Hand-over note: visit to a toy brand, four-rotor copter with remote

The brand wants a toy quadcopter for beginners aged eight and up, with a two-stick remote in the same box. A contract maker builds it, and the brand sells it in supermarkets. Its present toy comes back with broken blades and flights that are too short.

**Volume and price**
- 100,000 sets a year.
- Ex-works cost up to 11 US dollars a set, packed.

**Aircraft**
- Up to 230 x 230 mm and 100 g, both with blade protection fitted.
- 6 minutes of hovering per charge with protection fitted, from a 3.7 V rechargeable pack, drawing no more than 14 W.
- A second pack is sold separately, so changing packs must need no tool. Charging is from a USB-A port at 5 V.
- Removable protection must keep the blades off walls and furniture when a beginner drifts into them.
- It must survive falls of 1.5 m onto a hard floor.
- Parents replace broken blades at home. One spare of each kind goes in the box, with whatever is needed to fit it.
- Its off switch must cut everything.
- Metallic red look. Lights must show from above and below.

**Remote**
- Up to 140 x 115 x 60 mm, over everything that sticks out.
- Runs on AAA cells, which the brand sells beside it.
- The cell compartment opens only with a tool, and its fastener must stay with the lid.
- Trim that can be set by thumb in flight.
- Range of 30 m in the open.

**Use and standards**
- Indoors, or outdoors in calm, dry weather.
- EN 71-1 and EN IEC 62115.

The choice of processes and suppliers is ours.

---

**1. What has to be lifted, and for how long**

I budget 72 g for the aircraft and 10 g for guards. The hover case is therefore 82 g, or 20.5 g a rotor. Six minutes at 14 W takes 1.4 Wh. A 500 mAh pack holds 3.7 x 0.5 = 1.85 Wh, so a flight uses 76% of it. I choose a pouch of 42 x 25 x 8 mm and 14 g.

**2. A large propeller on a cheap motor**

The price rules out brushless motors, since each needs a three-phase driver. A brushed coreless motor of 7 x 16 mm needs one transistor and a diode. It gives 0.67 mN m at 56,000 rpm.

- *Direct drive* suits a propeller of about 55 mm. Ideal hover power goes with 1/diameter, so even without the gears' 10% loss 14 W becomes 0.9 x 14 x 76/55 = 17 W, and the same 1.4 Wh lasts only about 5 minutes.
- *A 76 mm propeller through gears* needs about 2.4 mN m at 14,000 rpm. One 10:40 stage at 90% efficiency gives 0.67 x 4 x 0.9 = 2.4 mN m.

I take the gears. At an estimated 33 g a rotor, full thrust is 4 x 33/82 = 1.6 times the weight with guards. While speeding up, a motor may take 3 A, which gives 5 mN m at the propeller. The tooth force is then 5/6 = 0.83 N, and a tooth of module 0.3, 2 mm face and form factor 0.3 sees 0.83/(2 x 0.3 x 0.3) = 4.6 N/mm². The pinion is nylon and the wheel acetal, because unlike plastics run better together.

**3. Keeping 7.5 mm between two axes**

Gears this small run only from 0.1 mm too near to 0.15 mm too far. If the motor sat in one shell and the propeller shaft in the other, the fit between the shells could use up that band. So the upper shell holds both, and one mould core forms the motor pocket and the lower bush seat. The lower shell only steadies the motor's front end, with four ribs.

The motor stands tail up in a cap beside the shaft. The cap ends at 24 mm above the floor, and the lowest point of a blade is at 25.5 mm. The 1.5 mm steel shaft runs in two oil-filled bronze bushes with 10.7 mm between their middles. Lift presses the wheel's hub against the lower bush.

**4. Body and arms in two shells**

Screwed-on arms would add four joints where a fall loads them most. Instead, two ABS shells close into hollow arms, 20 mm wide at the root and about 12 mm at the pod. Their walls are 1.0 mm above and 1.15 mm below. Ten 1.4 mm screws join them.

Rotor axes lie 80 mm from the middle, so neighbours are 113 mm apart. That leaves 37 mm between the discs, which is the body's width, so the wash passes beside the body.

**5. A pack that comes out by hand**

The pack lies in the belly behind a door with two tongues and a bowed latch. The door bears on a ledge, which takes the load of a flat belly landing, and 0.95 mm above the pouch is left for swelling. The pouch lies on the door, so the fall tests must include a landing on an edge. The board's keyed socket hangs on 50 mm of lead, so socket and plug come out of the hatch together to be parted.

**6. Blades: guarded and replaceable**

Propellers are polypropylene, which bends where a stiffer plastic would chip. Flats carry the torque and one screw holds the hub. Clockwise propellers have two flats and the others four, so neither hub goes over the other's seat.

A single frame round all four rotors would need a mould for a piece about 200 mm square. Two equal guards come from one smaller mould. Each springs over two 3 mm pegs that point away from each other, and grips them in 2.8 mm square holes. Its rings lie below the blades, so a hoop pressed on each ring brings a rail up to about 1 mm below the top of the blade tips. The hoops can be left off.

**7. The remote: cells under the board**

Three AAA cells lie side by side between the grips, mostly behind the circuit board. Four rockers round the sticks set trim, and two shoulder keys sit at the forefingers. The wire antenna ends in a hollow stub outside the case.

**8. Power and wires**

- Full throttle takes 4 x 1.5 = 6 A, and speeding up takes 12 A. The battery plug bears 9 A steady and 15 A in bursts.
- The belly switch drives two transistors, one for the motors and one for logic and lamps. OFF therefore cuts both.
- Each arm carries two motor leads and two lamp leads, held in combs.
- The aircraft's switch sits in the battery holder on the upper shell, so no wire is fixed to the lower shell.

**Making**

- All own plastic pieces are injection moulded. At 100,000 sets the moulds cost little per piece, but the shapes need draft and even walls.
- ABS: shells, battery door and holder, cell cover, antenna stub, sticks, keys, rockers, slider. Nylon: pinions. Polypropylene: propellers, guards, hoops. Acetal: wheels, propeller seats. Clear polycarbonate: lamp lenses.
- The aircraft's two shells are painted metallic red on the outside only.
- Shafts are cold-headed, hardened, ground and nickel plated. The two circuit boards are FR4.
- Bought: motors, bushes, battery, connectors, switches, stick units, lamps, cell contacts, feet, foam pad, screws, charging lead, screwdriver, bag.

**Assembly and service**

1. Lay the upper shell on its back. Press in bushes and motors with their pinions.
2. Press wheels on shafts, push them through, and press on the propeller seats: white for the clockwise rotors, black for the others.
3. Fit lamps and board, solder the leads, and add the battery holder with its switch.
4. Put on the bare lower shell, drive ten screws, and stick on the feet.
5. Fit the pack and door, then the propellers.
6. For the remote, drop rockers, keys and stub into the front shell, screw in the board, plug in the cell leads, and close the case.

Propellers and packs are changed at home. Motors aren't, because wheel and seat are pressed on.

**Check against the brief**

- Size with guards and hoops: 113 + 2 x 46 = 205 mm each way, and up to 225 mm with the larger guards below, against 230 mm. Met.
- Mass with guards: 82 g estimated, before the guards are stiffened. To be weighed.
- Hover: each motor needs about 2.8 V and 1 A, so four take 11 W. The other 3 W cover switching, leads and lamps. That leaves nothing for heavier guards: hover power goes with weight to the power of 1.5, so each added gram takes about 1.5 x 11/82 = 0.2 W more. What the guards gain must therefore come off other pieces, or the 3 W must shrink. 6 minutes and 14 W are then to be tested with the stiffer guards on.
- Pack changed without a tool: met, since a reckoned 3.4 N at the latch's tab frees the door. USB-A charging: met, by a lead that turns 5 V into the pack's 4.2 V.
- Off switch: met, through the two transistors.
- Home blade change: met. One spare of each hand, four screws and a screwdriver are in the bag. The two hands carry no letters, and on a common seat a parent could mix them up. A wrong one would push down and tip the aircraft over, so each hand has its own key, at the cost of a second seat mould. Both keys are 4.3 mm rounds, one with two flats 2.9 mm apart and one with four flats 3.6 mm apart. The hubs' holes are 0.1 mm larger, so a wrong hub is 4.3 - 3.7 = 0.6 mm or 3.6 - 3.0 = 0.6 mm too tight. It stays on top of the key, 2.6 mm too high, where only 0.4 mm of the screw's point reaches the seat and can't bite.
- Blade protection: missed above a slow drift. At an estimated 0.24 N/mm, one ring gives about 4 mm at 0.2 m/s, which is nearly its gap to the blades. Blade tips also stand about 1 mm above the hoop. Before release, rings and hoops must become stiffer and up to 10 mm larger in radius (113 + 2 x 56 = 225 mm), with the hoops above the tips. How stiff has to be worked out for a beginner's drift and tried against a wall, but each guard must still spring over its pegs by hand, and the added weight costs hover power. The model doesn't show these guards yet: it still has the softer, smaller ones with hoops below the blade tips.
- Falls of 1.5 m: to be tested.
- Metallic red look: missed on the battery door, which is plain red plastic and must be painted like the shells. Lights: met, with a 10.8 x 5.2 mm lens under each arm and two 2.4 x 1.9 mm windows on top.
- Remote: 126 x 100 x 52 mm, against 140 x 115 x 60 mm. Met.
- Cell cover: opened by a screw that stays in it, as its 2.2 mm thread can't drop through the 1.85 mm hole. Met.
- Thumb trim: met, with rockers 22 mm from the sticks' axes and 1.6 mm proud of the face.
- Range of 30 m: to be tested.
- EN 71-1 and EN IEC 62115: to be tested. The hand-opened aircraft door needs the test house's view. If it wants a screw there, the brand must be asked, since packs are to change without a tool.
- Indoors, or outdoors in calm, dry weather: nothing is sealed, so the instructions must rule out wet use. Outdoor flight is to be tested.
- 11 dollars: not costed. Brushed motors and moulded gears serve it, but the packed set has to be priced before moulds are ordered.
- Gear wear at 56,000 rpm is the drive's main unknown, and needs an endurance run before release.

design.py (build123d, millimetres) builds the pieces and their assembly, and ends with product, the parts list, where each made piece names the folder of its shop programs. Its other words: bodies: what moves as one, the first standing still; joins: how the copies of a body hold; joints: a tree, each at 0 in the pose drawn; holds_by: the pair that keeps a setting, or hand, or load; couples: gears, screws, belts and cables; followers: pushed along until they touch; cables: drawn only; order: each copy with the way it comes from, and how far; show: about six seconds of the product at work; beside: lies by the product; yearly: how many are made in a year; spec: the ratings, loads, sizes and flows of such a product; turn: leaves its place by turning; drives: what moves each axis; balances: it walks, flies, swims or balances; tolerances: datums, sizes and fits that matter, by piece. Part 1 of 3:

FILE: design.py
"""Toy quadcopter with geared rotors, its remote, guards and spares."""
import math
from functools import cache
from itertools import accumulate

from build123d import *


DRAFT = 1.0
PLAY = 0.2  # round moulded pieces that move or drop in
PRESS = 0.05  # on the diameter of a press fit
LEAD = 0.3  # lead-in of bores and spigots

# ---- Aircraft: nose toward +x, z from the floor
WALL, LOWER_WALL = 1.0, 1.15
PARTING = 12.0
ROTOR_R = 80.0  # middle to rotor axis
ARMS = (45, 315, 225, 135)  # front left, front right, rear right, rear left
BLADE_ANGLES = (-14, 87, 33, 13)
BODY_RIM = [(-45.3, 0), (-45.2, 4.5), (-44.7, 8.4), (-43.6, 10.4), (-41.5, 11.6), (-37, 13.2), (-30, 15.2), (-20, 17.1), (-10, 18.2), (0, 18.5),
            (10, 18.3), (20, 17.4), (30, 15.8), (38, 14), (43, 12.7), (45.2, 11.5), (46.3, 9.3), (46.8, 5), (47, 0)]
BODY_LENGTH, BODY_WIDTH = BODY_RIM[-1][0] - BODY_RIM[0][0], 2 * max(y for x, y in BODY_RIM)
# control rows of the body's contours: in from the ends, in from the sides, height
BACK_ROWS = [(0, 0, PARTING), (0.2, 0.4, 17), (0.6, 2.4, 22.5), (3, 6, 23), (14, 10, 23.5), (32, 15.5, 23.6)]
BACK_SAG, BACK_LEVEL = 0.2, 15  # the back falls by this share toward both ends, from its level middle on
BELLY = 1.5
BELLY_ROWS = [(0, 0, PARTING), (0.2, 0.2, 6), (0.6, 0.5, 1.9), (4.6, 3.2, BELLY)]
PANEL = [(-41.5, 0), (-41.3, 4.5), (-40, 7.6), (-36, 9.2), (-25, 11.2), (-12, 12.3), (0, 12.6), (12, 12.2), (24, 10.9), (33, 9.2), (36.3, 7.6), (37.4, 4.5), (37.7, 0)]
PANEL_RISE = 0.4
VENT_X, VENT_Y, VENT = (-4.5, -1.8, 0.9), 15.6, (1.0, 2.2)
ARM_ROOT, ARM_TIP = (12, 9.9, 19.2), (76, 5.8, 15.7)  # along the arm, half width, top
ARM_BOTTOM = 7.8
STRIPES, STRIPE_SLANT, STRIPE = (50.2, 54.4), 26, (0.9, 0.3)  # two grooves mark the rear arms
BLEND, POD_BLEND = 2.0, 3.0  # of the arms into the body, and into the pods
POD_R, POD_TOP, POD_EDGE = 10.5, 16.4, 3.2
BOWL_R = 8.6
PEG_D, PEG_END = 3.0, 13.4
CAP_R, CAP_TOP = 4.6, 24.0
TUBE_R, TUBE_TOP = 2.5, 20.0
FOOT_D = 5.0

# ---- Rotor drive: one spur stage of 4:1
MODULE, PINION_TEETH, WHEEL_TEETH, SHIFT = 0.3, 10, 40, 0.3
PINION_BACKLASH, WHEEL_BACKLASH = 0.02, 0.1  # the teeth run from 0.1 too near to 0.15 too far
CENTRES = MODULE * (PINION_TEETH + WHEEL_TEETH) / 2
MOTOR_R = ROTOR_R - CENTRES  # middle to motor axis
MOTOR_D, MOTOR_L, MOTOR_SHAFT_D, MOTOR_SHAFT_L = 7.0, 16.0, 1.0, 3.7
MOTOR_TAIL, MOTOR_CAP = CAP_TOP - 1.25, 1.5
MOTOR_FACE = MOTOR_TAIL - MOTOR_L
SLEEVE_END, POCKET_DRAFT, CRADLE_ANGLES = 10.0, 0.7, (90, 140)
DUCT_W, DUCT_R = 1.8, 4.9  # the leads' way down beside the motor
SHAFT_D, SHAFT_PLAY, SHAFT_TIP_D = 1.5, 0.04, 1.4
SHAFT_Z, SHAFT_TOP, SHAFT_HEAD = 3.8, 23.8, (2.6, 0.6)
BUSH_D, BUSH_SEAT, BUSH_L, END_PLAY = 3.0, 2.96, 2.0, 0.1
WHEEL_HUB_D, WHEEL_HUB_L, WHEEL_FACE = 3.6, 3.4, 2.0
TUBE_END = SHAFT_Z + WHEEL_HUB_L + END_PLAY
PINION_Z, PINION_FACE, PINION_BORE = 3.3, 2.8, MOTOR_SHAFT_D - PRESS
SEAT_D, SEAT_Z, SEAT_SHOULDER, SEAT_TOP = 4.8, TUBE_TOP + END_PLAY, 26.2, 28.8
KEY_D, KEY_A, KEY_B = 4.4, (3.0, 4.4), (3.7, 3.7)  # a round with two flats for A and four for B: neither hub goes over the other's key
BORE_BAND, POCKET_BAND, KNURL_BAND = (-0.035, 0.035), (-0.045, 0.045), (0, 0.045)  # under and over the size, at the drive's press fits

# ---- Propeller: z from the top of its hub
HUB_TOP, HUB_D, HUB_RECESS = 31.0, 7.4, (3.2, 1.2)
# radius, leading edge, trailing edge, fall of the trailing edge
BLADE = [(1.5, -3.2, 3.2, 0.7), (4, -3.7, 4.2, 1.4), (6.5, -3.9, 5.9, 2.6), (9, -4, 8.3, 3.9), (11.5, -4, 9.4, 4.5), (14, -4, 9.2, 4.3), (17, -4, 8.8, 3.9),
         (21, -4, 8.1, 3.4), (25, -4, 7.4, 2.9), (29, -4, 6.7, 2.5), (32.5, -4, 6, 2.1), (35.3, -3.9, 5.4, 1.9), (37.1, -3.5, 4.8, 1.7), (38, -2.1, 3.6, 1.3)]
BLADE_T, BLADE_EDGE, BLADE_CAMBER, BLADE_DOWN = 1.0, 0.6, 0.04, 0.2

# ---- Screws for plastics: thread, pilot, clearance, head's room
SMALL = (1.4, 1.1, 1.6, 3.2)
LARGE = (2.2, 1.75, 2.5, 4.8)
SHORT_SCREW, LONG_SCREW, REMOTE_SCREW = 4.0, 5.0, 6.5
CAPTIVE_SCREW, CAPTIVE_NECK, CAPTIVE_HOLE = 7.0, (1.5, 2.0), 1.85  # its thread is driven through the cover's hole, and its neck turns freely there
SPIGOT = 0.6

# ---- Inside the aircraft
FLOOR, ARM_FLOOR = BELLY + LOWER_WALL, ARM_BOTTOM + LOWER_WALL
ARM_SCREW_R, ROOT_SCREW_R, END_SCREW_X = 60.0, 29.5, 39.5
SCREW_SEAT, POST_D, WELL_D = 10.0, 3.2, 5.5
BOARD_X, BOARD_W, BOARD_T, BOARD_Z = (-20.0, 35.0), 24.0, 0.8, 17.4  # BOARD_Z is its upper face; the parts hang under it
BOARD_HOLES = [(x, y) for x in (-17.2, 27.2) for y in (-8.2, 8.2)]
PAD_Y, MOTOR_PADS, LAMP_PADS = 10.3, ((20.2, 22.8), (-10.2, -12.8)), ((13.6, 15.8), (-3.6, -5.8))  # x of the leads' pads, front and rear
SWITCH_PAD_X, SWITCH_PAD_YS, ANTENNA_PAD = -18.2, (-3.6, -1.2), (-18.2, 3.4)
POWER_PAD_X, POWER_PAD_Y, POWER_LEAD, POWER_BEND = 32.4, 1.4, 1.5, 4.5  # silicone leads, AWG 22
SOCKET_X, SOCKET, PLUG_NOSE, PLUG_GRIP = 31.7, (4.5, 5.9, 7.5), (3.4, 4.8, 4.5), 5.5  # BT2.0: keyed, two pins at 2.0
BATTERY, BATTERY_PAD = (42.0, 25.0, 8.0), (30.0, 4.0, 1.4)
BAY_PLAY, SWELL = 0.4, 0.95  # round the pouch, and over it
HOLDER_Z, COLLAR_H = 5.5, 1.2
DOOR, DOOR_CORNER = [(-23.9, 13.9), (22, 13.9), (36.2, 11.5)], 3.5  # x and half width of its recess
HATCH, LEDGE_END, LEDGE_TOP = [(-21.5, 12.9), (21.5, 12.9), (36.2, 10.5)], 33.0, FLOOR + LOWER_WALL  # the opening within the ledge that the door lies on
TONGUE_Y, TONGUE = 8.3, (1.3, 3.0)
DOOR_VENT_X, DOOR_VENT = (25.5, 28.5, 31.5), (1.0, 10.0)
LATCH_X, LATCH_W, LATCH_T, LATCH_TOP, LATCH_BARB, LATCH_PROUD = -26.7, 10.0, 1.0, 9.6, 0.8, 0.8  # LATCH_X is the edge that it hooks over
NAIL_NOTCH = (1.4, 4.5)
LIP, LIP_PLAY, LIP_RS, LIP_ANGLES, LIP_ARC = (0.9, 4.0, 0.9), 0.05, (42, 64), (32, 100), 26  # lips of the lower shell: thick, long, high; along the arms; round the pods
COMBS, COMB_T, COMB_SLOT = [(34.5, 4.9), (55.5, 3.5)], 0.8, 1.2  # ribs that hold the leads: along the arm, and each slot's place across it
LIGHT_R, LIGHT_Y, LIGHT = 38.4, 2.3, (2.4, 1.9)  # the two windows on each arm
LENS_R, LENS, LAMP_R, LAMP_D, LAMP_L = 41.8, (11.0, 5.4), 43.6, 3.0, 4.2
LAMP_Z = 9.2
LENS_PIN_R, LENS_PIN_D, LENS_PIN_Z = 47.4, 1.6, (10.2, 13.0)
SWITCH_X, SWITCH, SWITCH_TRAVEL, SWITCH_LEVER, SWITCH_PINS = -31.8, (3.8, 8.6, 3.6), 2.0, (1.5, 1.8), (0, 2.5)  # the two pins that the lever bridges at ON

# ---- Guards: drawn upside down, ring on z = 0 and clips up
ROTOR_PITCH = ROTOR_R * math.sqrt(2)
RING_R, RING_W, RING_H = 42.4, 1.4, 2.0  # inner radius: 4 clear of the blades
BAND_H, BAND_ARC = 6.0, 100
SPOKE_ANGLE, SPOKE_ROOT, SPOKE_W = 62, 22, 1.5
SPOKE_DEPTH = (4.2, 3.0)  # at the clip and at the ring
CLIP_Z, CLIP_W, CLIP_REACH, CLIP_PLAY = 13.5, 12.6, 6.6, 0.1  # its lips reach over the pod, to this far from the rotor's axis
CLIP_OVER, CLIP_UNDER, CLIP_PARTING, TOE_W = 5.7, 4.6, 1.9, 3.4  # from the peg's axis
CLIP_SQUARE = 2.8  # the round peg grips in a square hole on four lines
BRIDGE_R, LINK_R = 32.0, 40.0
EYE_ANGLE, EYE_D, EYE_R = 75, 4.0, 44.0
HOOP_R = 44.6  # inner radius
HOOP_POST, HOOP_PIN, EYE_SQUARE = 2.0, 2.0, 1.8  # a round pin in a square hole grips on four lines

# ---- Remote: origin between the sticks, in the face; the antenna points to +y
CASE = 1.6
SEAM = -11.0
REMOTE_RIM = [(0, 16.6), (9, 16.6), (17, 16.8), (24, 19), (32, 20.4), (41, 18.8), (48, 13), (52.6, 2), (57.2, -14), (60.9, -30), (62.9, -45), (62.8, -57),
              (59.9, -66), (53.4, -70), (46, -67.8), (39, -61.5), (32, -54), (25, -48.4), (14, -45.2), (0, -44.5)]
REMOTE_FACE = [(0, 12.6), (9, 12.6), (17.6, 12.9), (25, 14.6), (32, 15.6), (39, 14.2), (44.2, 9.8), (47.6, 0.6), (50.4, -13), (52.6, -27), (54, -40), (54.4, -49),
               (53.9, -53.6), (52.6, -55), (50.4, -52.4), (45.6, -44.6), (38.4, -36.4), (29, -30.4), (15, -28), (0, -27.8)]
REMOTE_BACK, BACK_IN = -22.0, 6.5
GRIP_AT, GRIP, GRIP_TURN, GRIP_BOTTOM = (49, -43), (10.2, 23), 12, -35.9
CREASE, CREASE_W, CREASE_DEPTH = [(24, -27), (42.5, -39.5), (53.6, -60.5)], 1.0, 0.5
STICK_X, PIVOT_Z, STICK_RANGE = 34.0, -8.0, 25
BEZEL_R, BEZEL_H, MOUND_R, GATE, GATE_CORNER = 16.6, 0.9, 16.1, 19.4, 4.5
DOME_R, DOME_T, DOME_ARC = 14.0, 1.2, 70
STEM_D, STEM_TOP, CROWN_TEETH = 6.6, 23.0, 14
DECK = [(19, 14.6), (10.2, -3), (8.6, -11), (5, -13.2)]
DECK_RISE, LAMP_Y = 0.8, -4.5
DECK_BAR, DECK_BAR_Y, GROOVE = (17.4, 2.4), 1.3, 0.5
SHIELD = [(11.5, 0.2), (6.8, -3.2), (3.4, -8.5), (3, -14)]  # its edge beside the lamp
ROCKER_R, ROCKER_W, ROCKER_ARC, ROCKER_ANGLES, ROCKER_RISE = 22.3, 3.7, 44, (224.5, 283), 1.6
PLUNGER_ARC, TRUNNION_D, TRUNNION_Z = 15, 1.8, -3.2
FULCRUM = (2.8, 1.0)  # the leg that a pressed rocker stands on
SLIDER_Y, SLIDER, SLIDER_TRAVEL, SLIDER_SINK = -20.8, (13.0, 7.6), 4.0, 1.0
SLIDER_NECK_END, SLIDER_FLANGE = 2.3, (11.0, 9.8, 1.2)
SHOULDER_X, SHOULDER_Z, SHOULDER_PROUD = (26.5, 43.5), (-13.9, -8.1), 1.3
SHOULDER_CENTRE, SHOULDER_RIM = (32.5, -1), 21.4
STUB_D, STUB_BASE_D, STUB_Y = 7.0, 11.2, (12.2, 13.5, 17.4, 20.6, 30.2)  # flange, base, cone, rod, tip
# inside the remote
PCB_Z, PCB_T = -15.0, 1.6  # upper face
PCB_OUTLINE = [(9, 10.2), (9, 4.4), (20, 4.4), (26, 14.5), (40, 14.5), (47, 5), (51, -9), (51, -28.5)]
PCB_HOLES = [(s * x, y) for s in (1, -1) for x, y in ((14.5, 0.5), (47.3, -11.5))]
CASE_SCREWS = [(s * x, y) for s in (1, -1) for x, y in ((13.5, 9), (48.6, -41))]
BUZZER_AT, GRILLE_D, GRILLE_R = (35, -16), 1.4, 2.8
REMOTE_ANTENNA_PAD = (5.8, 6.4)
CELL_SOCKET_X, CELL_SOCKET, CELL_PINS, CELL_PLUG_GRIP = -14.8, (4.25, 5.5, 3.5), (1.25, 4.5), 2.5  # PicoBlade 53048: the pins' pitch, and how far they lie behind its mouth
STEP_RIM, STEP_H, STEP_PLAY = 0.9, 0.8, 0.05  # the stepped lip along the seam
CASE_POST_D, CASE_WELL_D = 4.6, 7.4
TACT, TACT_BUTTON, TACT_TOP, TACT_TRAVEL = (6.5, 6.0, 3.4), 3.0, 5.1, 0.5
UNIT, UNIT_H, LEVER_D, LEVER_FLATS, LEVER_TOP = 13.2, 11.2, 4.0, 3.0, 12.0
BAY_Y, BAY, BAY_ROOF, BAY_BOTTOM = -24.7, (50.6, 32.6), -20.2, -32.4
CELL_D, CELL_L, CELL_PITCH = 10.3, 44.3, 10.8  # IEC R03 (AAA)
CONTACT_T, CONTACT_W, CONTACT_H, CONTACT_SLOT, BUTTON_H = 0.4, 9.4, 10.4, 1.0, 1.2  # the button lies 0.4 behind its slot's lips: the shortest pip (0.8) reaches it
BARB_FREE, BARB_FITTED = 1.3, 1.16  # a contact's lanced barbs, over the plate's back: they spring in, and bite into the lips of the drafted slot
TAG_ROOM = (4.0, 3.8)  # of the board's underside stays free of copper over the plus contact's solder tag
COVER_T, COVER_SCREW_Y, COVER_POST_Z, COVER_TONGUE_X = 1.5, -4.1, -28.2, 14.0
SLIDE_SWITCH, SLIDE_LEVER = (12.6, 6.0, 5.0), (2.0, 3.4)
SIDE_TACT, SIDE_BUTTON, SIDE_TOP, SIDE_TRAVEL, SIDE_TACT_Y = (7.0, 3.6, 3.5), 2.2, 5.0, 0.25, 15.2

# ---- Where the set lies
REMOTE_AT, REMOTE_TURN, REMOTE_TILT = (215.8, -21.1, 31.31), 19.1, -7.25
HEAP = [(184, 61, 0, 0, 0, 60), (156, 73, 1.55, -0.76, -1.77, 10), (194, 72, 3.5, -1.27, 4.17, 50), (154, 85, 4.99, -4.06, -4.52, 20), (197.5, 109, 17.5, 9.5, -4.07, -23), (191.5, 81.5, 27.26, 8, -0.58, 1)]
BAG_AT, FILM, ZIP_YS, ZIP_H = (122, 5), 0.1, (-9.5, -8.3), 0.5
BAG = [(-98, 28, 2.5), (-86, 28.5, 11), (-66, 30, 16), (-44, 32, 20), (-22, 33, 20), (0, 34, 18)]  # y, half width, height
SPARES_AT = [(109, -48, 90), (131, -49, 99)]
CHARGER_AT, CHARGER_SOCKET_AT, SCREWDRIVER_AT = (137.5, -21, 108), (97, -21, 90), (120.5, -64, 92)
SPARE_SCREWS_AT = [(124.4, -70, 100), (125.2, -76, 60), (126.6, -81.5, 120), (124, -85.5, 20)]
SCREW_LEAN = (12.3, 1.3)
CHARGER_LOOP = [((148, -76, 2), (-0.1, -1, -0.1)), ((135, -90.5, 1.1), (-1, 0, 0)), ((112, -90.5, 1.1), (-1, 0, 0)), ((97, -70, 1.1), (0, 1, 0))]


# ---------------------------------------------------------------- sculpted bodies
def polar(r, angle):
    return r * math.cos(math.radians(angle)), r * math.sin(math.radians(angle))


def all_round(half, about):
    """The closed outline of which half is given, mirrored about "x" or "y"."""
    return [*half, *((x, -y) if about == "x" else (-x, y) for x, y in half[-2:0:-1])]


def spacing(points):
    return [0, *accumulate(math.dist(a[:2], b[:2]) ** 0.8 for a, b in zip(points, [*points[1:], points[0]]))]


def inward(points, k):
    """Unit vector into a clockwise outline at its point k."""
    a, b, c = (Vector(*points[(k + i) % len(points)]) for i in (-1, 0, 1))
    along = (b - a).normalized() * (c - b).length + (c - b).normalized() * (b - a).length
    return Vector(along.Y, -along.X, 0).normalized()


def skin(net, wall=0.0, flank=1.0):
    """A solid lofted through closed contours, from the rim to a flat crown, or the same lying deeper by wall (flank times as much at the rim)."""
    rim, crown, wires = net[0], net[-1], []
    for contour in net:
        points = []
        for k, (p, a, b) in enumerate(zip(contour, rim, crown)):
            run, rise = math.dist(p[:2], a[:2]) / math.dist(b[:2], a[:2]), (p[2] - a[2]) / abs(b[2] - a[2])
            points.append(Vector(*p) + (inward(rim, k) * flank * (1 - run) - Vector(0, 0, rise)) * wall)
        wires.append(Wire([Edge.make_spline(points, periodic=True, parameters=spacing(rim))]))
    return Solid.make_loft(wires)


def even(pulls, count=20):
    """Rows at even steps along the Bezier curve of these control rows: a loft through uneven contours bulges."""
    curve = Edge.make_bezier(*pulls)
    return [tuple(curve @ (k / (count - 1))) for k in range(count)]


def body_net(rows, sag=0.0):
    middle, net = (BODY_RIM[0][0] + BODY_RIM[-1][0]) / 2, []
    for ends, sides, z in even(rows):
        plan = [(middle + (x - middle) * (1 - 2 * ends / BODY_LENGTH), y * (1 - 2 * sides / BODY_WIDTH)) for x, y in all_round(BODY_RIM, "x")]
        fall = lambda x: sag * (max(abs(x - middle) - BACK_LEVEL, 0) / (BODY_LENGTH / 2 - BACK_LEVEL)) ** 2
        net.append([(x, y, PARTING + (z - PARTING) * (1 - fall(x))) for x, y in plan])
    return net


def pillow_net(rim, crown, z0, z1):
    """Contours of a cushion that leaves its rim steeply and runs out into its flat crown."""
    net = []
    for t in (k / 7 for k in range(8)):
        weights = (3 * t * (1 - t) ** 2, 3 * t * t * (1 - t), t**3)
        run, rise = (sum(w * p for w, p in zip(weights, pulls)) for pulls in ((0.04, 0.38, 1), (0.56, 0.96, 1)))
        net.append([(a[0] + (b[0] - a[0]) * run, a[1] + (b[1] - a[1]) * run, z0 + (z1 - z0) * rise) for a, b in zip(rim, crown)])
    return net


def arm_loft(up, wall=0.0):
    """The upper (a full arch) or lower (flat-bottomed) half of an arm along +x."""
    wires = []
    for x, half, top in (ARM_ROOT, ARM_TIP):
        w, h = half - wall, (top - wall if up else ARM_BOTTOM + wall) - PARTING
        at = lambda y, z: Vector(x, y, PARTING + z)
        if up:
            edges = [Edge.make_bezier(at(w, 0), at(w - 0.2, 0.62 * h), at(0.72 * w, 1.12 * h), at(0, 1.14 * h), at(-0.72 * w, 1.12 * h), at(0.2 - w, 0.62 * h), at(-w, 0))]
        else:
            flat = half - 3.2 - wall / 4
            edges = [Edge.make_bezier(at(w, 0), at(w - 0.15, 0.6 * h), at((w + flat) / 2 + 0.2, h), at(flat, h)), Edge.make_line(at(flat, h), at(-flat, h)),
                     Edge.make_bezier(at(-flat, h), at(-(w + flat) / 2 - 0.2, h), at(0.15 - w, 0.6 * h), at(-w, 0))]
        wires.append(Wire([*edges, Edge.make_line(at(-w, 0), at(w, 0))]))
    return Solid.make_loft(wires, ruled=True)


def cone(d0, d1, z0, z1, at=(0, 0)):
    """A drafted post or pin, d0 across at z0 and d1 at z1."""
    plane = Plane((*at, z0), z_dir=(0, 0, z1 - z0))
    return Solid.make_cylinder(d0 / 2, abs(z1 - z0), plane) if d0 == d1 else Solid.make_cone(d0 / 2, d1 / 2, abs(z1 - z0), plane)


def post(d, tip, root, at=(0, 0), draft=DRAFT):
    """A round post, d across at the height of its tip, that widens toward its root."""
    return cone(d, d + 2 * abs(root - tip) * math.tan(math.radians(draft)), tip, root, at)


def pilot(d, mouth, floor, at):
    """A drafted hole, d across where a screw forms its thread."""
    return cone(d + 0.05, d + 0.05 - abs(floor - mouth) / 50, mouth, floor, at)


def rib(length, width, tip, root, at=(0, 0), angle=0, draft=DRAFT):
    """A rectangular rib, length x width at the height of its tip, that widens toward its root."""
    grow = 2 * abs(root - tip) * math.tan(math.radians(draft))
    corners = [[(sx * (length + more) / 2, sy * (width + more) / 2, z) for sx, sy in ((1, 1), (-1, 1), (-1, -1), (1, -1))] for z, more in ((tip, 0), (root, grow))]
    sides = [[corners[0][k - 1], corners[0][k], corners[1][k], corners[1][k - 1]] for k in range(4)]
    return Pos(*at) * Rot(0, 0, angle) * Solid(Shell([Face(Wire.make_polygon(p)) for p in (*corners, *sides)])).fix()


def turned(profile, rounds=(), at=(0, 0)):
    """A solid of revolution about z from (radius, z) corners; rounds: (corner's number, radius)."""
    face = Face(Wire.make_polygon([(r, 0, z) for r, z in profile]))
    for k, radius in rounds:
        face = face.fillet_2d(radius, [min(face.vertices(), key=lambda v: math.dist((v.X, v.Z), profile[k]))])
    return Pos(*at) * Solid.revolve(face, 360, Axis.Z)


def block(xs, ys, zs):
    (x0, x1), (y0, y1), (z0, z1) = sorted(xs), sorted(ys), sorted(zs)
    return Solid.make_box(x1 - x0, y1 - y0, z1 - z0, Plane((x0, y0, z0)))


def both(size):
    return -size / 2, size / 2


def lead_in(d, z, way, at=(0, 0)):
    """The chamfer at the mouth of a bore that goes from z the given way."""
    return cone(d + 2 * LEAD, d - 2 * LEAD, z, z + 2 * way * LEAD, at)


def on_arms(*shapes):
    return [Rot(0, 0, angle) * shape for angle in ARMS for shape in shapes]


@cache
def back(wall=0.0):
    return skin(body_net(BACK_ROWS, BACK_SAG), wall)


def pod(wall=0.0):
    """The upper half of a gear pod, about its rotor's axis."""
    return turned([(0, PARTING), (POD_R - wall, PARTING), (POD_R - 0.5 - wall, POD_TOP - 0.4 - wall), (0, POD_TOP - wall)], [(2, POD_EDGE - wall)])


def bowl(wall=0.0):
    """Its lower half."""
    return turned([(0, PARTING), (POD_R - wall, PARTING), (POD_R - 0.2 - 1.05 * wall, 9), (BOWL_R - 0.4 - 0.85 * wall, BELLY + wall), (0, BELLY + wall)], [(2, 8), (3, 2 - wall)])


def arm_and_pod(up, wall=0.0):
    with BuildPart() as arm:
        add(arm_loft(up, wall))
        add(Pos(ROTOR_R, 0) * (pod if up else bowl)(wall))
        if not wall:
            fillet(arm.edges(Select.NEW).filter_by(lambda e: abs(e.center().Z - PARTING) > 0.1), POD_BLEND)
    return arm.part


@cache
def upper_body(wall=0.0):
    """Back, arms and pods above the parting; with wall, the same lying deeper by so much."""
    with BuildPart() as upper:
        add(back(wall))
        add(on_arms(arm_and_pod(True, wall)))
        if not wall:
            fillet(upper.edges(Select.NEW).filter_by(lambda e: e.bounding_box().max.Z > PARTING + 1), BLEND)
    return upper.part


@cache
def lower_body(wall=0.0):
    """Belly, arms and gear bowls below the parting."""
    with BuildPart() as lower:
        add(skin(body_net(BELLY_ROWS), wall, 1.2))
        add(on_arms(arm_and_pod(False, wall)))
        if not wall:
            fillet(lower.edges(Select.NEW).filter_by(lambda e: e.bounding_box().min.Z < PARTING - 1), BLEND)
        add(on_arms(turned([(0, PARTING), (5.95 - wall, PARTING), (4.9 - wall, BELLY + wall), (0, BELLY + wall)], [(2, 2 - wall)], (MOTOR_R, 0))))
    return lower.part


@cache
def front_body(wall=0.0):
    return skin(pillow_net(all_round(REMOTE_RIM, "y"), all_round(REMOTE_FACE, "y"), SEAM, 0), wall)


@cache
def rear_body(wall=0.0):
    """The remote's back with its two grips."""
    rim = all_round(REMOTE_RIM, "y")
    crown = [tuple(Vector(*p) + inward(rim, k) * BACK_IN)[:2] for k, p in enumerate(rim)]
    oval = lambda a, b: [(a * math.cos(k * math.pi / 6), -b * math.sin(k * math.pi / 6)) for k in range(12)]
    grip = skin(pillow_net(oval(*GRIP), oval(2.5, 9), SEAM - 4, GRIP_BOTTOM), wall)
    with BuildPart() as rear:
        add(skin(pillow_net(rim, crown, SEAM, REMOTE_BACK), wall))
        add([Pos(s * GRIP_AT[0], GRIP_AT[1]) * Rot(0, 0, s * GRIP_TURN) * grip for s in (1, -1)])
    return rear.part


def blade_section(r, lead, trail, fall):
    """Points on a blade's camber line at radius r: leading edge, middle, trailing edge."""
    top = -BLADE_DOWN - BLADE_T / 2 - (lead - BLADE[4][1]) * 0.08
    return [Vector(r, lead, top), Vector(r, (lead + trail) / 2, top - fall / 2 + BLADE_CAMBER * (trail - lead)), Vector(r, trail, top - fall)]


def blade():
    wires = []
    for row in BLADE:
        faces = [[p + Vector(0, 0, side * t / 2) for p, t in zip(blade_section(*row), (BLADE_EDGE, BLADE_T, BLADE_EDGE))] for side in (1, -1)]
        wires.append(Wire([Edge.make_spline(faces[0]), Edge.make_line(faces[0][2], faces[1][2]), Edge.make_spline(faces[1][::-1]), Edge.make_line(faces[1][0], faces[0][0])]))
    return Solid.make_loft(wires)


# ---------------------------------------------------------------- aircraft
ROTOR, MOTOR = (ROTOR_R, 0), (MOTOR_R, 0)
END_SCREWS = [(END_SCREW_X, 0), (-END_SCREW_X, 0)]
ARM_SCREWS = [polar(ARM_SCREW_R, a) for a in ARMS]
ROOT_SCREWS = [polar(ROOT_SCREW_R, a) for a in ARMS]
ROOF_Z = FLOOR + BATTERY[2] + SWELL  # underside of the battery holder's roof and ears
SHELL_SCREWS = [(at, ROOF_Z - WALL if at in ROOT_SCREWS else SCREW_SEAT) for at in (*ARM_SCREWS, *ROOT_SCREWS, *END_SCREWS)]  # place, height of the head's seat


def peg(d=PEG_D):
    """The peg that carries a guard, at the tip of a pod: all of it belongs to the upper shell."""
    root = POD_R - 2.2
    return Pos(ROTOR_R, 0, PARTING) * Rot(0, 90, 0) * turned([(0, root), (d / 2, root), (d / 2, PEG_END), (0, PEG_END)], [(2, 0.8)])


def peg_notches():
    """The lower shell's rim cradles the pegs."""
    return on_arms(peg(PEG_D + 2 * LIP_PLAY))


def gusset(angle):
    side = Face(Wire.make_polygon([(x, -WALL / 2, POD_TOP + z) for x, z in ((1, -0.8), (6, -0.8), (6, -0.3), (2, 2.4), (1, 2.4))]))
    return Pos(*ROTOR) * Rot(0, 0, angle) * Solid.extrude(side, (0, WALL, 0))


def cap_windows():
    """Each motor cap has two cooling windows."""
    return on_arms(*(Pos(*MOTOR) * Rot(0, 0, 180 + s * 68) * block((2.6, 6), both(2.0), (CAP_TOP - 2.8, CAP_TOP + 1)) for s in (1, -1)))


def upper_openings():
    """Lamp windows, side vents and the caps' windows."""
    lights = [block((LIGHT_R - LIGHT[0] / 2, LIGHT_R + LIGHT[0] / 2), (s * LIGHT_Y - LIGHT[1] / 2, s * LIGHT_Y + LIGHT[1] / 2), (PARTING + 3.5, CAP_TOP)) for s in (1, -1)]
    vents = [Pos(x, s * VENT_Y) * Rot(0, 0, s * 15) * block(both(VENT[0]), both(VENT[1]), (PARTING + 2, CAP_TOP)) for x in VENT_X for s in (1, -1)]
    return [*on_arms(*lights), *vents, *cap_windows()]


def upper_bores():
    """Motor pockets with their lead ducts, and the shaft bores up to the upper bush."""
    grip, seat = (MOTOR_D - 1.6 * PRESS) / 2, BUSH_SEAT
    pocket = lambda z: (grip + (MOTOR_TAIL - MOTOR_CAP - z) * math.tan(math.radians(POCKET_DRAFT)), z)  # wedges on the end of the can; the lower shell's ribs hold the other end
    motor = turned([(0, SLEEVE_END), (pocket(SLEEVE_END)[0] + LEAD, SLEEVE_END), pocket(SLEEVE_END + LEAD), pocket(MOTOR_TAIL), (0, MOTOR_TAIL)], at=MOTOR)
    duct = rib(3, DUCT_W, MOTOR_TAIL, SLEEVE_END - 1, (MOTOR_R - DUCT_R + 1.5, 0))
    shaft = turned([(0, TUBE_END), (seat / 2 + LEAD, TUBE_END), (seat / 2, TUBE_END + LEAD), (seat / 2, TUBE_END + BUSH_L), (1.15, TUBE_END + BUSH_L), (1.0, TUBE_TOP - BUSH_L), (0, TUBE_TOP - BUSH_L)], at=ROTOR)
    return on_arms(motor, duct, shaft)


@cache
def make_upper_shell():
    with BuildPart() as panel:
        with BuildSketch(Plane.XY.offset(PARTING + 3)):
            with BuildLine():
                Spline(*all_round(PANEL, "x"), periodic=True)
            make_face()
        extrude(amount=CAP_TOP)
        add(Pos(0, 0, PANEL_RISE) * back(), mode=Mode.INTERSECT)
    with BuildPart() as stripes:
        for r in STRIPES:
            slant = Pos(r, 0) * Rot(0, 0, STRIPE_SLANT)
            floor = arm_loft(True, STRIPE[1]).intersect(slant * Face.make_rect(60, 60, Plane.YZ)).faces()[0]
            add((slant * block(both(STRIPE[0]), both(24), (PARTING + 2, CAP_TOP))).cut(Pos(-1, 0) * Solid.extrude(floor, (2, 0, 0))))
    with BuildPart() as backing:  # keeps the wall under the stripes
        add(arm_loft(True, WALL / 2))
        add(Pos(sum(STRIPES) / 2, 0) * Rot(0, 0, STRIPE_SLANT) * block(both(6.4), both(24), (PARTING + 1, CAP_TOP)), mode=Mode.INTERSECT)
        add(arm_loft(True, WALL + STRIPE[1]), mode=Mode.SUBTRACT)
    with BuildPart() as hung_posts:
        add([post(POST_D, BOARD_Z, CAP_TOP, at) for at in BOARD_HOLES])
        add([post(POST_D, PARTING - SPIGOT, CAP_TOP, at) for at in END_SCREWS])
        add(back(WALL / 2).fuse(block(both(2 * END_SCREW_X + 5), both(5), (PARTING - 1, PARTING + 1))), mode=Mode.INTERSECT)
    with BuildPart() as arm_ribs:
        for r, across in COMBS:
            add(rib(COMB_T, 2 * ARM_ROOT[1], PARTING + 0.3, CAP_TOP, (r, 0), draft=0.5))
            add([rib(2, COMB_SLOT - 0.04, PARTING + 2.2, PARTING, (r, y)) for y in both(2 * across)], mode=Mode.SUBTRACT)
        add(post(LENS_PIN_D, LENS_PIN_Z[1], CAP_TOP, (LENS_PIN_R, 0)))
        add(arm_loft(True, WALL / 2), mode=Mode.INTERSECT)
        add(turned([(0, LENS_PIN_Z[0]), (LENS_PIN_D / 2, LENS_PIN_Z[0]), (LENS_PIN_D / 2, LENS_PIN_Z[1]), (0, LENS_PIN_Z[1])], [(1, LEAD)], (LENS_PIN_R, 0)))
    with BuildPart() as peg_root:  # ties a peg to the pod's roof and to the bearing tube
        add([block((POD_R - 2.2, POD_R), both(PEG_D), (PARTING, POD_TOP)), rib(POD_R - TUBE_R, COMB_T, PARTING, POD_TOP, ((POD_R + TUBE_R) / 2 - 0.5, 0))])
        add(pod(WALL / 2), mode=Mode.INTERSECT)
    with BuildPart() as shell:
        add(upper_body())
        add(panel.part)
        add([right := Rot(0, 0, ARMS[2]) * stripes.part, right.mirror(Plane.XZ)], mode=Mode.SUBTRACT)
        # motor caps, lead ducts and bearing tubes
        cap = turned([(0, PARTING + 1), (CAP_R + 0.4, PARTING + 1), (CAP_R, CAP_TOP), (0, CAP_TOP)], [(2, 0.9)], MOTOR)
        duct = rib(3, DUCT_W + 2 * WALL, CAP_TOP - 0.2, PARTING + 1, (MOTOR_R - DUCT_R - WALL + 1.5, 0))
        web = rib(3, 3, TUBE_TOP - 0.6, PARTING + 1, (ROTOR_R - 2.6, 0))
        add(on_arms(cap, duct, web, post(2 * TUBE_R, TUBE_TOP, PARTING + 1, ROTOR), *map(gusset, (0, 90, 270))))
        add(upper_body(WALL), mode=Mode.SUBTRACT)
        add(on_arms(Pos(*ROTOR) * peg_root.part + peg(), *arm_ribs.solids()))
        # motor sleeves, lower tubes and screw posts
        add(on_arms(post(MOTOR_D + 2.2, SLEEVE_END, POD_TOP, MOTOR, 0.7), post(2 * TUBE_R - 0.2, TUBE_END, POD_TOP - 0.5, ROTOR, 0.7), rib(3, 2.6, SLEEVE_END + 0.5, POD_TOP - 0.5, (ROTOR_R - 2.6, 0))))
        add([hung_posts.part, right := Rot(0, 0, ARMS[2]) * backing.part, right.mirror(Plane.XZ)])
        add([post(POST_D, PARTING - SPIGOT, 16.0, at) for at in ARM_SCREWS] + [post(POST_D, ROOF_Z + WALL, 17.7, at) for at in ROOT_SCREWS])
        add(upper_bores(), mode=Mode.SUBTRACT)
        add(on_arms(cone(BUSH_SEAT, BUSH_SEAT, TUBE_TOP - BUSH_L, TUBE_TOP, ROTOR), lead_in(BUSH_SEAT, TUBE_TOP, -1, ROTOR)), mode=Mode.SUBTRACT)
        for places, roof in ((ARM_SCREWS, 15.6), (ROOT_SCREWS, 17.1), (END_SCREWS, 19.8)):  # cored up to the wall
            add([pilot(SMALL[1], PARTING - SPIGOT, roof, at) for at in places], mode=Mode.SUBTRACT)
        add([cone(SMALL[1], SMALL[1], BOARD_Z, BOARD_Z - BOARD_T + SHORT_SCREW + 0.5, at) for at in BOARD_HOLES], mode=Mode.SUBTRACT)
        add(upper_openings(), mode=Mode.SUBTRACT)
    return shell.part


def belly_outline(rows, corner, grow=0.0):
    """An outline in the belly from (x, half width) rows, with round rear corners."""
    (rear, _), (nose, _) = rows[0], rows[-1]
    half = [(x + grow * ((x == nose) - (x == rear)), y + grow) for x, y in rows]
    with BuildSketch() as outline:
        Polygon(*((x, -y) for x, y in half), *half[::-1], align=None)
        fillet(outline.vertices().group_by(Axis.X)[0], corner + grow)
        fillet(outline.vertices().group_by(Axis.X)[-1], 1.2 + grow)
    return outline.sketch.face()


def lower_openings():
    """What is cut into the lower shell from below: the door's recess, hatch and room for the latch, lens windows, switch slot, motor vents, screw wells."""
    recess, hatch = Solid.extrude(belly_outline(DOOR, DOOR_CORNER), (0, 0, FLOOR)), Solid.extrude(belly_outline(HATCH, 1.5), (0, 0, LEDGE_TOP))
    latch = [block((LATCH_X, HATCH[0][0]), both(LATCH_W + 4 * PLAY), (0, LEDGE_TOP)), block((LATCH_X - NAIL_NOTCH[0], LATCH_X), both(NAIL_NOTCH[1]), (0, FLOOR))]
    lens = Solid.extrude(Face(Wire.make_rect(*LENS, Plane((LENS_R, 0, 0)))), (0, 0, ARM_FLOOR))
    vents = [cone(1.4, 1.4, 0, FLOOR + 1, (MOTOR_R, y)) for y in (1.5, -1.5)]
    slot = block((SWITCH_X - 1, SWITCH_X + 1), both(SWITCH_TRAVEL + SWITCH_LEVER[0] + 3 * PLAY), (0, FLOOR))
    wells = [post(SMALL[3], seat, 0, at) for at, seat in SHELL_SCREWS]
    return [recess.fuse(hatch, *latch), *on_arms(lens, *vents), slot, *wells]


def lips():
    """Lips stand on the lower shell's wall and enter the upper shell's rim: what lies under the parting, and the tapered tongues above it."""
    thick, long, high = LIP
    inset, (root, root_half, _), (tip, tip_half, _) = WALL + LIP_PLAY, ARM_ROOT, ARM_TIP
    taper = math.degrees(math.atan2(root_half - tip_half, tip - root))
    along_arm = [Pos(r, s * (root_half - (r - root) * math.tan(math.radians(taper)))) * Rot(0, 0, -s * (90 + taper)) for r in LIP_RS for s in (1, -1)]
    round_body = [Pos(x, y) * Rot(0, 0, turn) for x, y, turn in ((BODY_RIM[0][0] + 0.03, 0, 0), (BODY_RIM[-1][0] - 0.05, 0, 180), (0, BODY_WIDTH / 2 - 0.02, -90), (0, 0.02 - BODY_WIDTH / 2, 90))]
    middle, r = (inset + thick / 2, 0), POD_R - inset
    leg, tongue = rib(thick, long, PARTING, BELLY, middle, draft=0.5), rib(thick - 0.36, long - 0.36, PARTING + high, PARTING, middle, draft=11)
    wedges = [Rot(0, 0, s * angle - LIP_ARC / 2) * Solid.make_cylinder(POD_R, CAP_TOP, angle=LIP_ARC) for angle in LIP_ANGLES for s in (1, -1)]
    pod_leg = turned([(r - thick - 0.15, FLOOR), (r, FLOOR), (r, PARTING), (r - thick, PARTING)])
    pod_tongue = turned([(r - thick, PARTING), (r, PARTING), (r - LEAD, PARTING + high), (r - thick + 0.05, PARTING + high)])
    return [[*(at * straight for at in round_body), *on_arms(*(at * straight for at in along_arm), *(Pos(*ROTOR) * (curved & wedge) for wedge in wedges))]
            for straight, curved in ((leg, pod_leg), (tongue, pod_tongue))]


@cache
def make_lower_shell():
    legs, tongues = lips()
    with BuildPart() as cradle:  # two of the four ribs that hold a motor's front end against the gears' thrust
        side, ledge, top = MOTOR_D / 2 + 0.05, MOTOR_FACE - PLAY, ARM_FLOOR - 0.2
        ring = turned([(2.3, FLOOR - 0.25), (4.2, FLOOR - 0.25), (6.4, top), (side + LEAD, top), (side, top - 0.6), (side, ledge), (2.45, ledge)])
        add([Pos(*MOTOR) * (ring & rib(5, 1.0, PARTING, 0, polar(4.5, angle), angle)) for angle in CRADLE_ANGLES])
        add(Rot(0, 0, -ARMS[0]) * lower_body(LOWER_WALL / 2), mode=Mode.INTERSECT)
    with BuildPart() as inside:  # the door's ledge, and the lips' legs
        extrude(Pos(0, 0, FLOOR - 0.25) * belly_outline(DOOR, DOOR_CORNER, LOWER_WALL), amount=LOWER_WALL + 0.25, dir=(0, 0, 1))
        add(block((LEDGE_END, END_SCREW_X), both(BODY_WIDTH), (0, PARTING)), mode=Mode.SUBTRACT)
        add(legs)
        add(lower_body(LOWER_WALL / 2), mode=Mode.INTERSECT)
    with BuildPart() as shell:
        add(lower_body())
        add(lower_body(LOWER_WALL), mode=Mode.SUBTRACT)
        add([*on_arms(cradle.part, cradle.part.mirror(Plane.XZ)), *inside.solids()])
        add(tongues)
        # screw wells; those at the arm roots stop under the holder's ears
        add([post(WELL_D, PARTING, FLOOR - 0.2, at) for at in END_SCREWS])
        add([post(WELL_D, PARTING, ARM_BOTTOM + 0.6, at) for at in ARM_SCREWS] + [post(WELL_D, ROOF_Z, ARM_BOTTOM + 0.6, at) for at in ROOT_SCREWS])
        add([*lower_openings(), *peg_notches()], mode=Mode.SUBTRACT)
        add([cone(SMALL[2], SMALL[2], seat, PARTING, at) for at, seat in SHELL_SCREWS], mode=Mode.SUBTRACT)
        add([cone(POST_D + 0.1, POST_D + 0.3, PARTING - SPIGOT, PARTING, at) for at in (*ARM_SCREWS, *END_SCREWS)], mode=Mode.SUBTRACT)
    return shell.part


LATCH_HOOK = FLOOR + PLAY / 2  # height of the barb's face


def latch_bow(inset=0.0):
    """The side view of the latch's U, or with inset the gap within it."""
    root, free, low = DOOR[0][0] + PLAY + LATCH_T - inset, LATCH_X + PLAY / 2 + inset, BELLY - LATCH_PROUD
    with BuildSketch(Plane.XZ) as bow:
        Polygon((free, low), (root, low), (root, FLOOR), (root - 0.15, LATCH_TOP - inset), (free + 0.55, LATCH_TOP - inset), (free, LATCH_HOOK), align=None)
        fillet(bow.vertices().group_by(Axis.Y)[-1], LATCH_T + 0.5 - inset)
    return bow.sketch


@cache
def make_battery_door():
    """Lies on the hatch's ledge. Two tongues hold its nose, and a bowed latch its rear: 3.4 N at the tab frees it, with 0.95% of strain."""
    nose, edge = DOOR[-1][0] - PLAY, DOOR[0][0] + PLAY
    with BuildPart() as latch:
        extrude(latch_bow(), amount=LATCH_W, both=True)
        with BuildSketch(Plane.XZ):  # the barb and its ramp
            Polygon((LATCH_X - LATCH_BARB, LATCH_HOOK), (LATCH_X + 0.6, LATCH_HOOK), (LATCH_X + 0.6, LATCH_HOOK + 2.8), (LATCH_X - LATCH_BARB, LATCH_HOOK + 0.3), align=None)
        extrude(amount=LATCH_W, both=True)
        extrude(latch_bow(LATCH_T), amount=LATCH_W, both=True, mode=Mode.SUBTRACT)
        add(block((edge - PLAY, 0), both(2 * LATCH_W), (0, BELLY)), mode=Mode.SUBTRACT)
        add(rib(20, LATCH_W - 0.2, LATCH_TOP, 0, (LATCH_X, 0)), mode=Mode.INTERSECT)
    with BuildPart() as door:
        with BuildSketch(Plane.XY.offset(BELLY)):
            add(belly_outline(DOOR, DOOR_CORNER, -PLAY))
            with Locations(*[(x, 0) for x in DOOR_VENT_X]):  # ahead of the pouch
                SlotOverall(*DOOR_VENT[::-1], rotation=90, mode=Mode.SUBTRACT)
        extrude(amount=LOWER_WALL)
        with BuildSketch(Plane.XY.offset(FLOOR)):
            with Locations((nose + PLAY + TONGUE[0], TONGUE_Y), (nose + PLAY + TONGUE[0], -TONGUE_Y)):
                Rectangle(TONGUE[0] + 1.5, TONGUE[1], align=(Align.MAX, Align.CENTER))
        extrude(amount=LOWER_WALL)
        add(latch.part)
    return door.part


@cache
def make_battery_holder():
    """Its collars sit on four posts of the upper shell, and it carries the switch, so that no lead crosses the parting."""
    length, width = (size + 2 * BAY_PLAY for size in BATTERY[:2])
    top, switch_top, tail = ROOF_Z + WALL, FLOOR + SWITCH[2], (SWITCH[0] + 2 * (WALL + PLAY), SWITCH[1] + 2 * (WALL + 2 * PLAY))
    with BuildPart() as holder:
        with BuildSketch(Plane.XY.offset(ROOF_Z)):
            RectangleRounded(length + 2.3 * WALL, width + 2.3 * WALL, 1.5)
            for x, y in ROOT_SCREWS:
                with Locations((x - math.copysign(2, x), y - math.copysign(4.2, y))):
                    SlotCenterPoint((0, 0), (math.copysign(2, x), math.copysign(4.2, y)), WELL_D)
            with Locations((SWITCH_X - tail[0] / 2 - PLAY, 0)):  # out to the switch
                Rectangle(-SWITCH_X, tail[1] + 2 * PLAY, align=(Align.MIN, Align.CENTER))
            with Locations((POWER_PAD_X + 3, 2)):  # over the plug; its slot grips the board's two power leads
                RectangleRounded(POWER_PAD_X, 14, 1, align=(Align.MAX, Align.CENTER))
            with Locations((POWER_PAD_X, -2)):
                SlotOverall(17, POWER_LEAD - PRESS, rotation=90, mode=Mode.SUBTRACT)
            with Locations(*ROOT_SCREWS):
                Circle(SMALL[2] / 2, mode=Mode.SUBTRACT)
            with GridLocations(13, 11, 3, 2):
                RectangleRounded(9, 7, 1.5, mode=Mode.SUBTRACT)
        extrude(amount=WALL)
        add([cone(WELL_D - 0.1, WELL_D - 0.2, top, top + COLLAR_H, at) for at in ROOT_SCREWS])
        add([cone(POST_D + 0.05, POST_D + LEAD, top, top + COLLAR_H, at) for at in ROOT_SCREWS], mode=Mode.SUBTRACT)
        with BuildSketch(Plane.XY.offset(ROOF_Z)):
            RectangleRounded(length + 2.3 * WALL, width + 2.3 * WALL, 1.5)
        extrude(amount=HOLDER_Z - ROOF_Z, taper=0.7)
        add(rib(length, width, ROOF_Z, HOLDER_Z, draft=0.7), mode=Mode.SUBTRACT)
        add(rib(4, 5, ROOF_Z, HOLDER_Z, (length / 2, width / 2 - 2.6)), mode=Mode.SUBTRACT)  # open for the pack's leads
        # the switch is pressed up to two shoulders, which take a finger's push; its leads go up between them
        mouth, grip = FLOOR + 1.2, (SWITCH[0] - PRESS, SWITCH[1] + PLAY)
        add(rib(*tail, mouth, ROOF_Z, (SWITCH_X, 0), draft=0.7))
        add([rib(*grip, switch_top, mouth, (SWITCH_X, 0), draft=0), rib(*grip, mouth + LEAD, mouth, (SWITCH_X, 0), draft=30), rib(grip[0] - 0.2, SWITCH[1] - 1.6, top, switch_top, (SWITCH_X, 0), draft=0.7)], mode=Mode.SUBTRACT)
    return holder.part


@cache
def make_lamp_lens():
    """Shines down through the lower shell, and up through the arm's two windows."""
    with BuildPart() as lens:
        with BuildSketch(Plane((LENS_R, 0, ARM_BOTTOM))):
            RectangleRounded(LENS[0] - PLAY, LENS[1] - PLAY, 0.5)
        extrude(amount=LOWER_WALL)
        chamfer(lens.faces().sort_by(Axis.Z)[0].edges(), LEAD)
        with BuildSketch(Plane((LENS_R + 0.7, 0, ARM_FLOOR))):
            RectangleRounded(LENS[0] + 3, LENS[1] + 1.4, 0.8)
        extrude(amount=LOWER_WALL)
        add(post(LENS_PIN_D + 2.1, LENS_PIN_Z[1], ARM_FLOOR, (LENS_PIN_R, 0)))  # sits on the upper shell's pin, with a drop of glue
        add([post(LAMP_D + 2.2, LAMP_Z + LAMP_L - 0.4, ARM_FLOOR, (LAMP_R, 0)), rib(LIGHT[0] - 0.3, 2 * LIGHT_Y + LIGHT[1] - 0.3, 17.2, ARM_FLOOR, (LIGHT_R, 0))])
        with Locations((LIGHT_R, 0, 17.5)):
            Box(4, 2 * LIGHT_Y - LIGHT[1] + 0.3, 2, mode=Mode.SUBTRACT)
        add([post(LAMP_D + 0.05, LAMP_Z, LAMP_Z + LAMP_L, (LAMP_R, 0), 0.6), lead_in(LAMP_D + 0.1, LAMP_Z + LAMP_L - 0.4, -1, (LAMP_R, 0))], mode=Mode.SUBTRACT)
        add([cone(LENS_PIN_D + LIP_PLAY, LENS_PIN_D + LIP_PLAY, *LENS_PIN_Z, (LENS_PIN_R, 0)), lead_in(LENS_PIN_D - LEAD, LENS_PIN_Z[1], -1, (LENS_PIN_R, 0))], mode=Mode.SUBTRACT)
    return lens.part


def spur(teeth, shift, backlash):
    """An involute outline of 20 degrees, with a tooth on +x."""
    pitch, pressure = MODULE * teeth / 2, math.radians(20)
    base, tip, root = pitch * math.cos(pressure), pitch + MODULE * (1 + shift), pitch - MODULE * (1.4 - shift)
    involute = lambda angle: math.tan(angle) - angle
    half = lambda r: math.degrees((math.pi / 2 + 2 * shift * math.tan(pressure) - backlash / MODULE) / teeth + involute(pressure) - involute(math.acos(min(base / r, 1))))
    edges = []
    for k in range(teeth):
        flank = lambda side, n: [Vector(*polar(r, 360 * n / teeth + side * half(r))) for r in (root, (root + 2 * tip) / 3 - 0.08, tip)]
        rising, falling = flank(-1, k), flank(1, k)[::-1]
        edges += [Edge.make_three_point_arc(*rising), Edge.make_line(rising[2], falling[0]), Edge.make_three_point_arc(*falling), Edge.make_line(falling[2], flank(-1, k + 1)[0])]
    return Face(Wire(edges))


@cache
def make_gear_wheel():
    rim, web = MODULE * WHEEL_TEETH / 2 - 1.45, 0.9
    with BuildPart() as wheel:
        extrude(spur(WHEEL_TEETH, -SHIFT, WHEEL_BACKLASH), amount=WHEEL_FACE, dir=(0, 0, 1))
        add([cone(2 * rim, 2 * rim, 0, (WHEEL_FACE - web) / 2), cone(2 * rim, 2 * rim, (WHEEL_FACE + web) / 2, WHEEL_FACE)], mode=Mode.SUBTRACT)
        Cylinder(WHEEL_HUB_D / 2, WHEEL_HUB_L, align=(Align.CENTER, Align.CENTER, Align.MIN))
        Hole((SHAFT_D - PRESS) / 2)
        add(lead_in(SHAFT_D - PRESS - LEAD, 0, 1), mode=Mode.SUBTRACT)
    return wheel.part


@cache
def make_pinion():
    with BuildPart() as pinion:
        extrude(spur(PINION_TEETH, SHIFT, PINION_BACKLASH), amount=PINION_FACE, dir=(0, 0, 1))
        Hole(PINION_BORE / 2)
        add(lead_in(PINION_BORE - LEAD, PINION_FACE, -1), mode=Mode.SUBTRACT)
    return pinion.part

def shaft_profile():
    """(radius, z) from the head to the tip: knurled seat for the wheel, journal, knurled tip for the propeller seat."""
    (head, thick), journal, step, end = SHAFT_HEAD, (SHAFT_D - SHAFT_PLAY) / 2, SEAT_Z - SHAFT_Z, SHAFT_TOP - SHAFT_Z
    return [(0, -thick), (head / 2 - 0.2, -thick), (head / 2, 0.2 - thick), (head / 2, 0), (SHAFT_D / 2, 0), (SHAFT_D / 2, WHEEL_HUB_L - 0.3), (journal, WHEEL_HUB_L - 0.2),
            (journal, step), (SHAFT_TIP_D / 2, step + 0.1), (SHAFT_TIP_D / 2, end - LEAD), (SHAFT_TIP_D / 2 - 0.15, end), (0, end)]


@cache
def make_rotor_shaft():
    with BuildPart() as shaft:
        with BuildSketch(Plane.XZ):
            Polygon(*shaft_profile(), align=None)
        revolve(axis=Axis.Z)
    return shaft.part


def two_flats(d, flats, ends=None):
    """A round with two flats, or with four where its ends are cut too."""
    with BuildSketch() as key:
        Circle(d / 2)
        Rectangle(ends or d, flats, mode=Mode.INTERSECT)
    return key.sketch


@cache
def make_propeller_seat_a(key=KEY_A):
    """Pressed down the shaft's knurl against a shim, which sets the end play; its flats drive the propeller."""
    shoulder, top, bore = SEAT_SHOULDER - SEAT_Z, SEAT_TOP - SEAT_Z, SHAFT_TIP_D - PRESS
    with BuildPart() as seat:
        add(post(SEAT_D - 0.2, 0, shoulder))
        with BuildSketch(Plane.XY.offset(shoulder)):
            add(two_flats(KEY_D - 0.1, *(size - 0.1 for size in key)))
        extrude(amount=top - shoulder)
        chamfer(seat.faces().sort_by(Axis.Z)[-1].edges(), LEAD)
        add([cone(bore, bore, 0, SHAFT_TOP - SEAT_Z + 2 * PLAY), lead_in(bore, 0, 1)], mode=Mode.SUBTRACT)
        with Locations((0, 0, top)):
            Hole(SMALL[1] / 2, SHORT_SCREW - 0.3)
    return seat.part


@cache
def make_propeller_seat_b():
    return make_propeller_seat_a(KEY_B)


@cache
def make_propeller_a(key=KEY_A):
    """Turns clockwise, seen from above. The flats carry the torque; the screw, tight in the thread that it forms, takes only the lift."""
    low = SEAT_SHOULDER - HUB_TOP
    with BuildPart() as propeller:
        add(turned([(0, low), (HUB_D / 2 - 0.5, low), (HUB_D / 2, -2.2), (HUB_D / 2, 0), (0, 0)], [(3, 0.3)]))
        add([blade(), Rot(0, 0, 180) * blade()])
        with BuildSketch(Plane.XY.offset(low)):
            add(two_flats(KEY_D, *key))
        extrude(amount=SEAT_TOP - SEAT_SHOULDER, mode=Mode.SUBTRACT)
        CounterBoreHole(SMALL[2] / 2, HUB_RECESS[0] / 2, HUB_RECESS[1])
    return propeller.part


@cache
def make_propeller_b():
    """Turns anticlockwise."""
    with BuildPart() as propeller:
        add(mirror(make_propeller_a(KEY_B), Plane.XZ, mode=Mode.PRIVATE))
    return propeller.part


@cache
def make_flight_board():
    with BuildPart() as board:
        with BuildSketch():
            with Locations((sum(BOARD_X) / 2, 0)):
                RectangleRounded(BOARD_X[1] - BOARD_X[0], BOARD_W, 2)
            with Locations(*BOARD_HOLES):
                Circle(SMALL[2] / 2, mode=Mode.SUBTRACT)
        extrude(amount=BOARD_T)
    return board.part


# ---------------------------------------------------------------- guards
GUARD_RINGS = [(-ROTOR_PITCH / 2, 135), (ROTOR_PITCH / 2, 45)]  # x of each ring, and the way its arm points


CLIP_FLIP = Pos(0, 0, CLIP_Z + PARTING) * Rot(180, 0, 0)  # from a pod's frame into the guard's
EYES = [(x + polar(EYE_R, arm + EYE_ANGLE + 120 * k)[0], polar(EYE_R, arm + EYE_ANGLE + 120 * k)[1]) for x, arm in GUARD_RINGS for k in range(3)]


def guard_slope(side=0):
    """(radius, z) along a spoke, from the clip out to the ring: its parting line."""
    at_ring = {-1: 0.1, 0: RING_H / 2, 1: 0.1 + SPOKE_DEPTH[1]}[side]
    return [(PEG_END + 1.5, CLIP_Z - CLIP_PARTING + side * SPOKE_DEPTH[0] / 2), (RING_R - 1.5, at_ring)]


def peg_hole(reach=PEG_END + 1):
    with BuildSketch(Plane.YZ.offset(POD_R - 0.5)) as square:
        with Locations((0, CLIP_Z)):
            RectangleRounded(CLIP_SQUARE, CLIP_SQUARE, 0.3)
    return Solid.extrude(square.sketch.face(), (reach - POD_R + 0.5, 0, 0))


def guard_clip():
    """A saddle, in its pod's frame: two lips lie on the pod and a toe under its waist, so that it can neither roll nor tip on the peg."""
    top, widest, low, seat = PARTING + CLIP_OVER, PARTING + CLIP_PARTING, PARTING - CLIP_UNDER, POD_R + CLIP_PLAY
    with BuildPart() as clip:
        add(turned([(0, low), (seat + 1.3, low), (PEG_END - 0.1, PARTING - 2.2), (PEG_END, widest), (PEG_END - 0.1, top - 1.7), (seat - 0.6, top), (0, top)]))
        add(Part() + [rib(2 * POD_R, CLIP_W - 2 * abs(z - widest) * math.tan(math.radians(DRAFT)), z, widest, (CLIP_REACH + POD_R, 0)) for z in (top, low)], mode=Mode.INTERSECT)
        add([pod(-CLIP_PLAY), bowl(-CLIP_PLAY)], mode=Mode.SUBTRACT)
        gap = block((0, PEG_END), both(TOE_W), (0, top))
        add([cone(2 * seat, 2 * seat + 0.2, PARTING, low) - gap, cone(2 * seat, 2 * seat + 0.2, PARTING, top) & gap], mode=Mode.SUBTRACT)
    return clip.part


def guard_ring():
    """One ring with its bumper, spokes and clip; the arm points to +x."""
    outer, middle, clip_r = RING_R + RING_W, RING_R + RING_W / 2, (POD_R + PEG_END) / 2
    with BuildPart() as bumper:
        add(turned([(RING_R, RING_H), (outer, RING_H), (outer - 0.12, BAND_H + 1), (RING_R + 0.12, BAND_H + 1)]))
        foot = middle * math.cos(math.radians(BAND_ARC / 2))
        with BuildSketch(Plane.XZ):
            Polygon((foot, RING_H), (outer + 1, RING_H), (outer + 1, BAND_H), (middle - 3, BAND_H), align=None)
        extrude(amount=outer, both=True, mode=Mode.INTERSECT)
    with BuildPart() as spokes:
        with BuildSketch():
            for s in (1, -1):
                root, end = Vector(*polar(clip_r, s * SPOKE_ROOT)), Vector(*polar(middle - 0.2, s * SPOKE_ANGLE))
                SlotCenterPoint((root + end) / 2, end, SPOKE_W)
        extrude(amount=CLIP_Z + 1)
        over, under = guard_slope(1), guard_slope(-1)
        add(turned([(POD_R, over[0][1]), *over, (middle, over[1][1]), (middle, under[1][1]), *under[::-1], (POD_R, under[0][1])]), mode=Mode.INTERSECT)
    with BuildPart() as ring:
        with BuildSketch():
            Circle(outer)
            Circle(RING_R, mode=Mode.SUBTRACT)
        extrude(amount=RING_H)
        add([bumper.part, spokes.part, CLIP_FLIP * guard_clip()])
        add(peg_hole(), mode=Mode.SUBTRACT)
    return ring.part
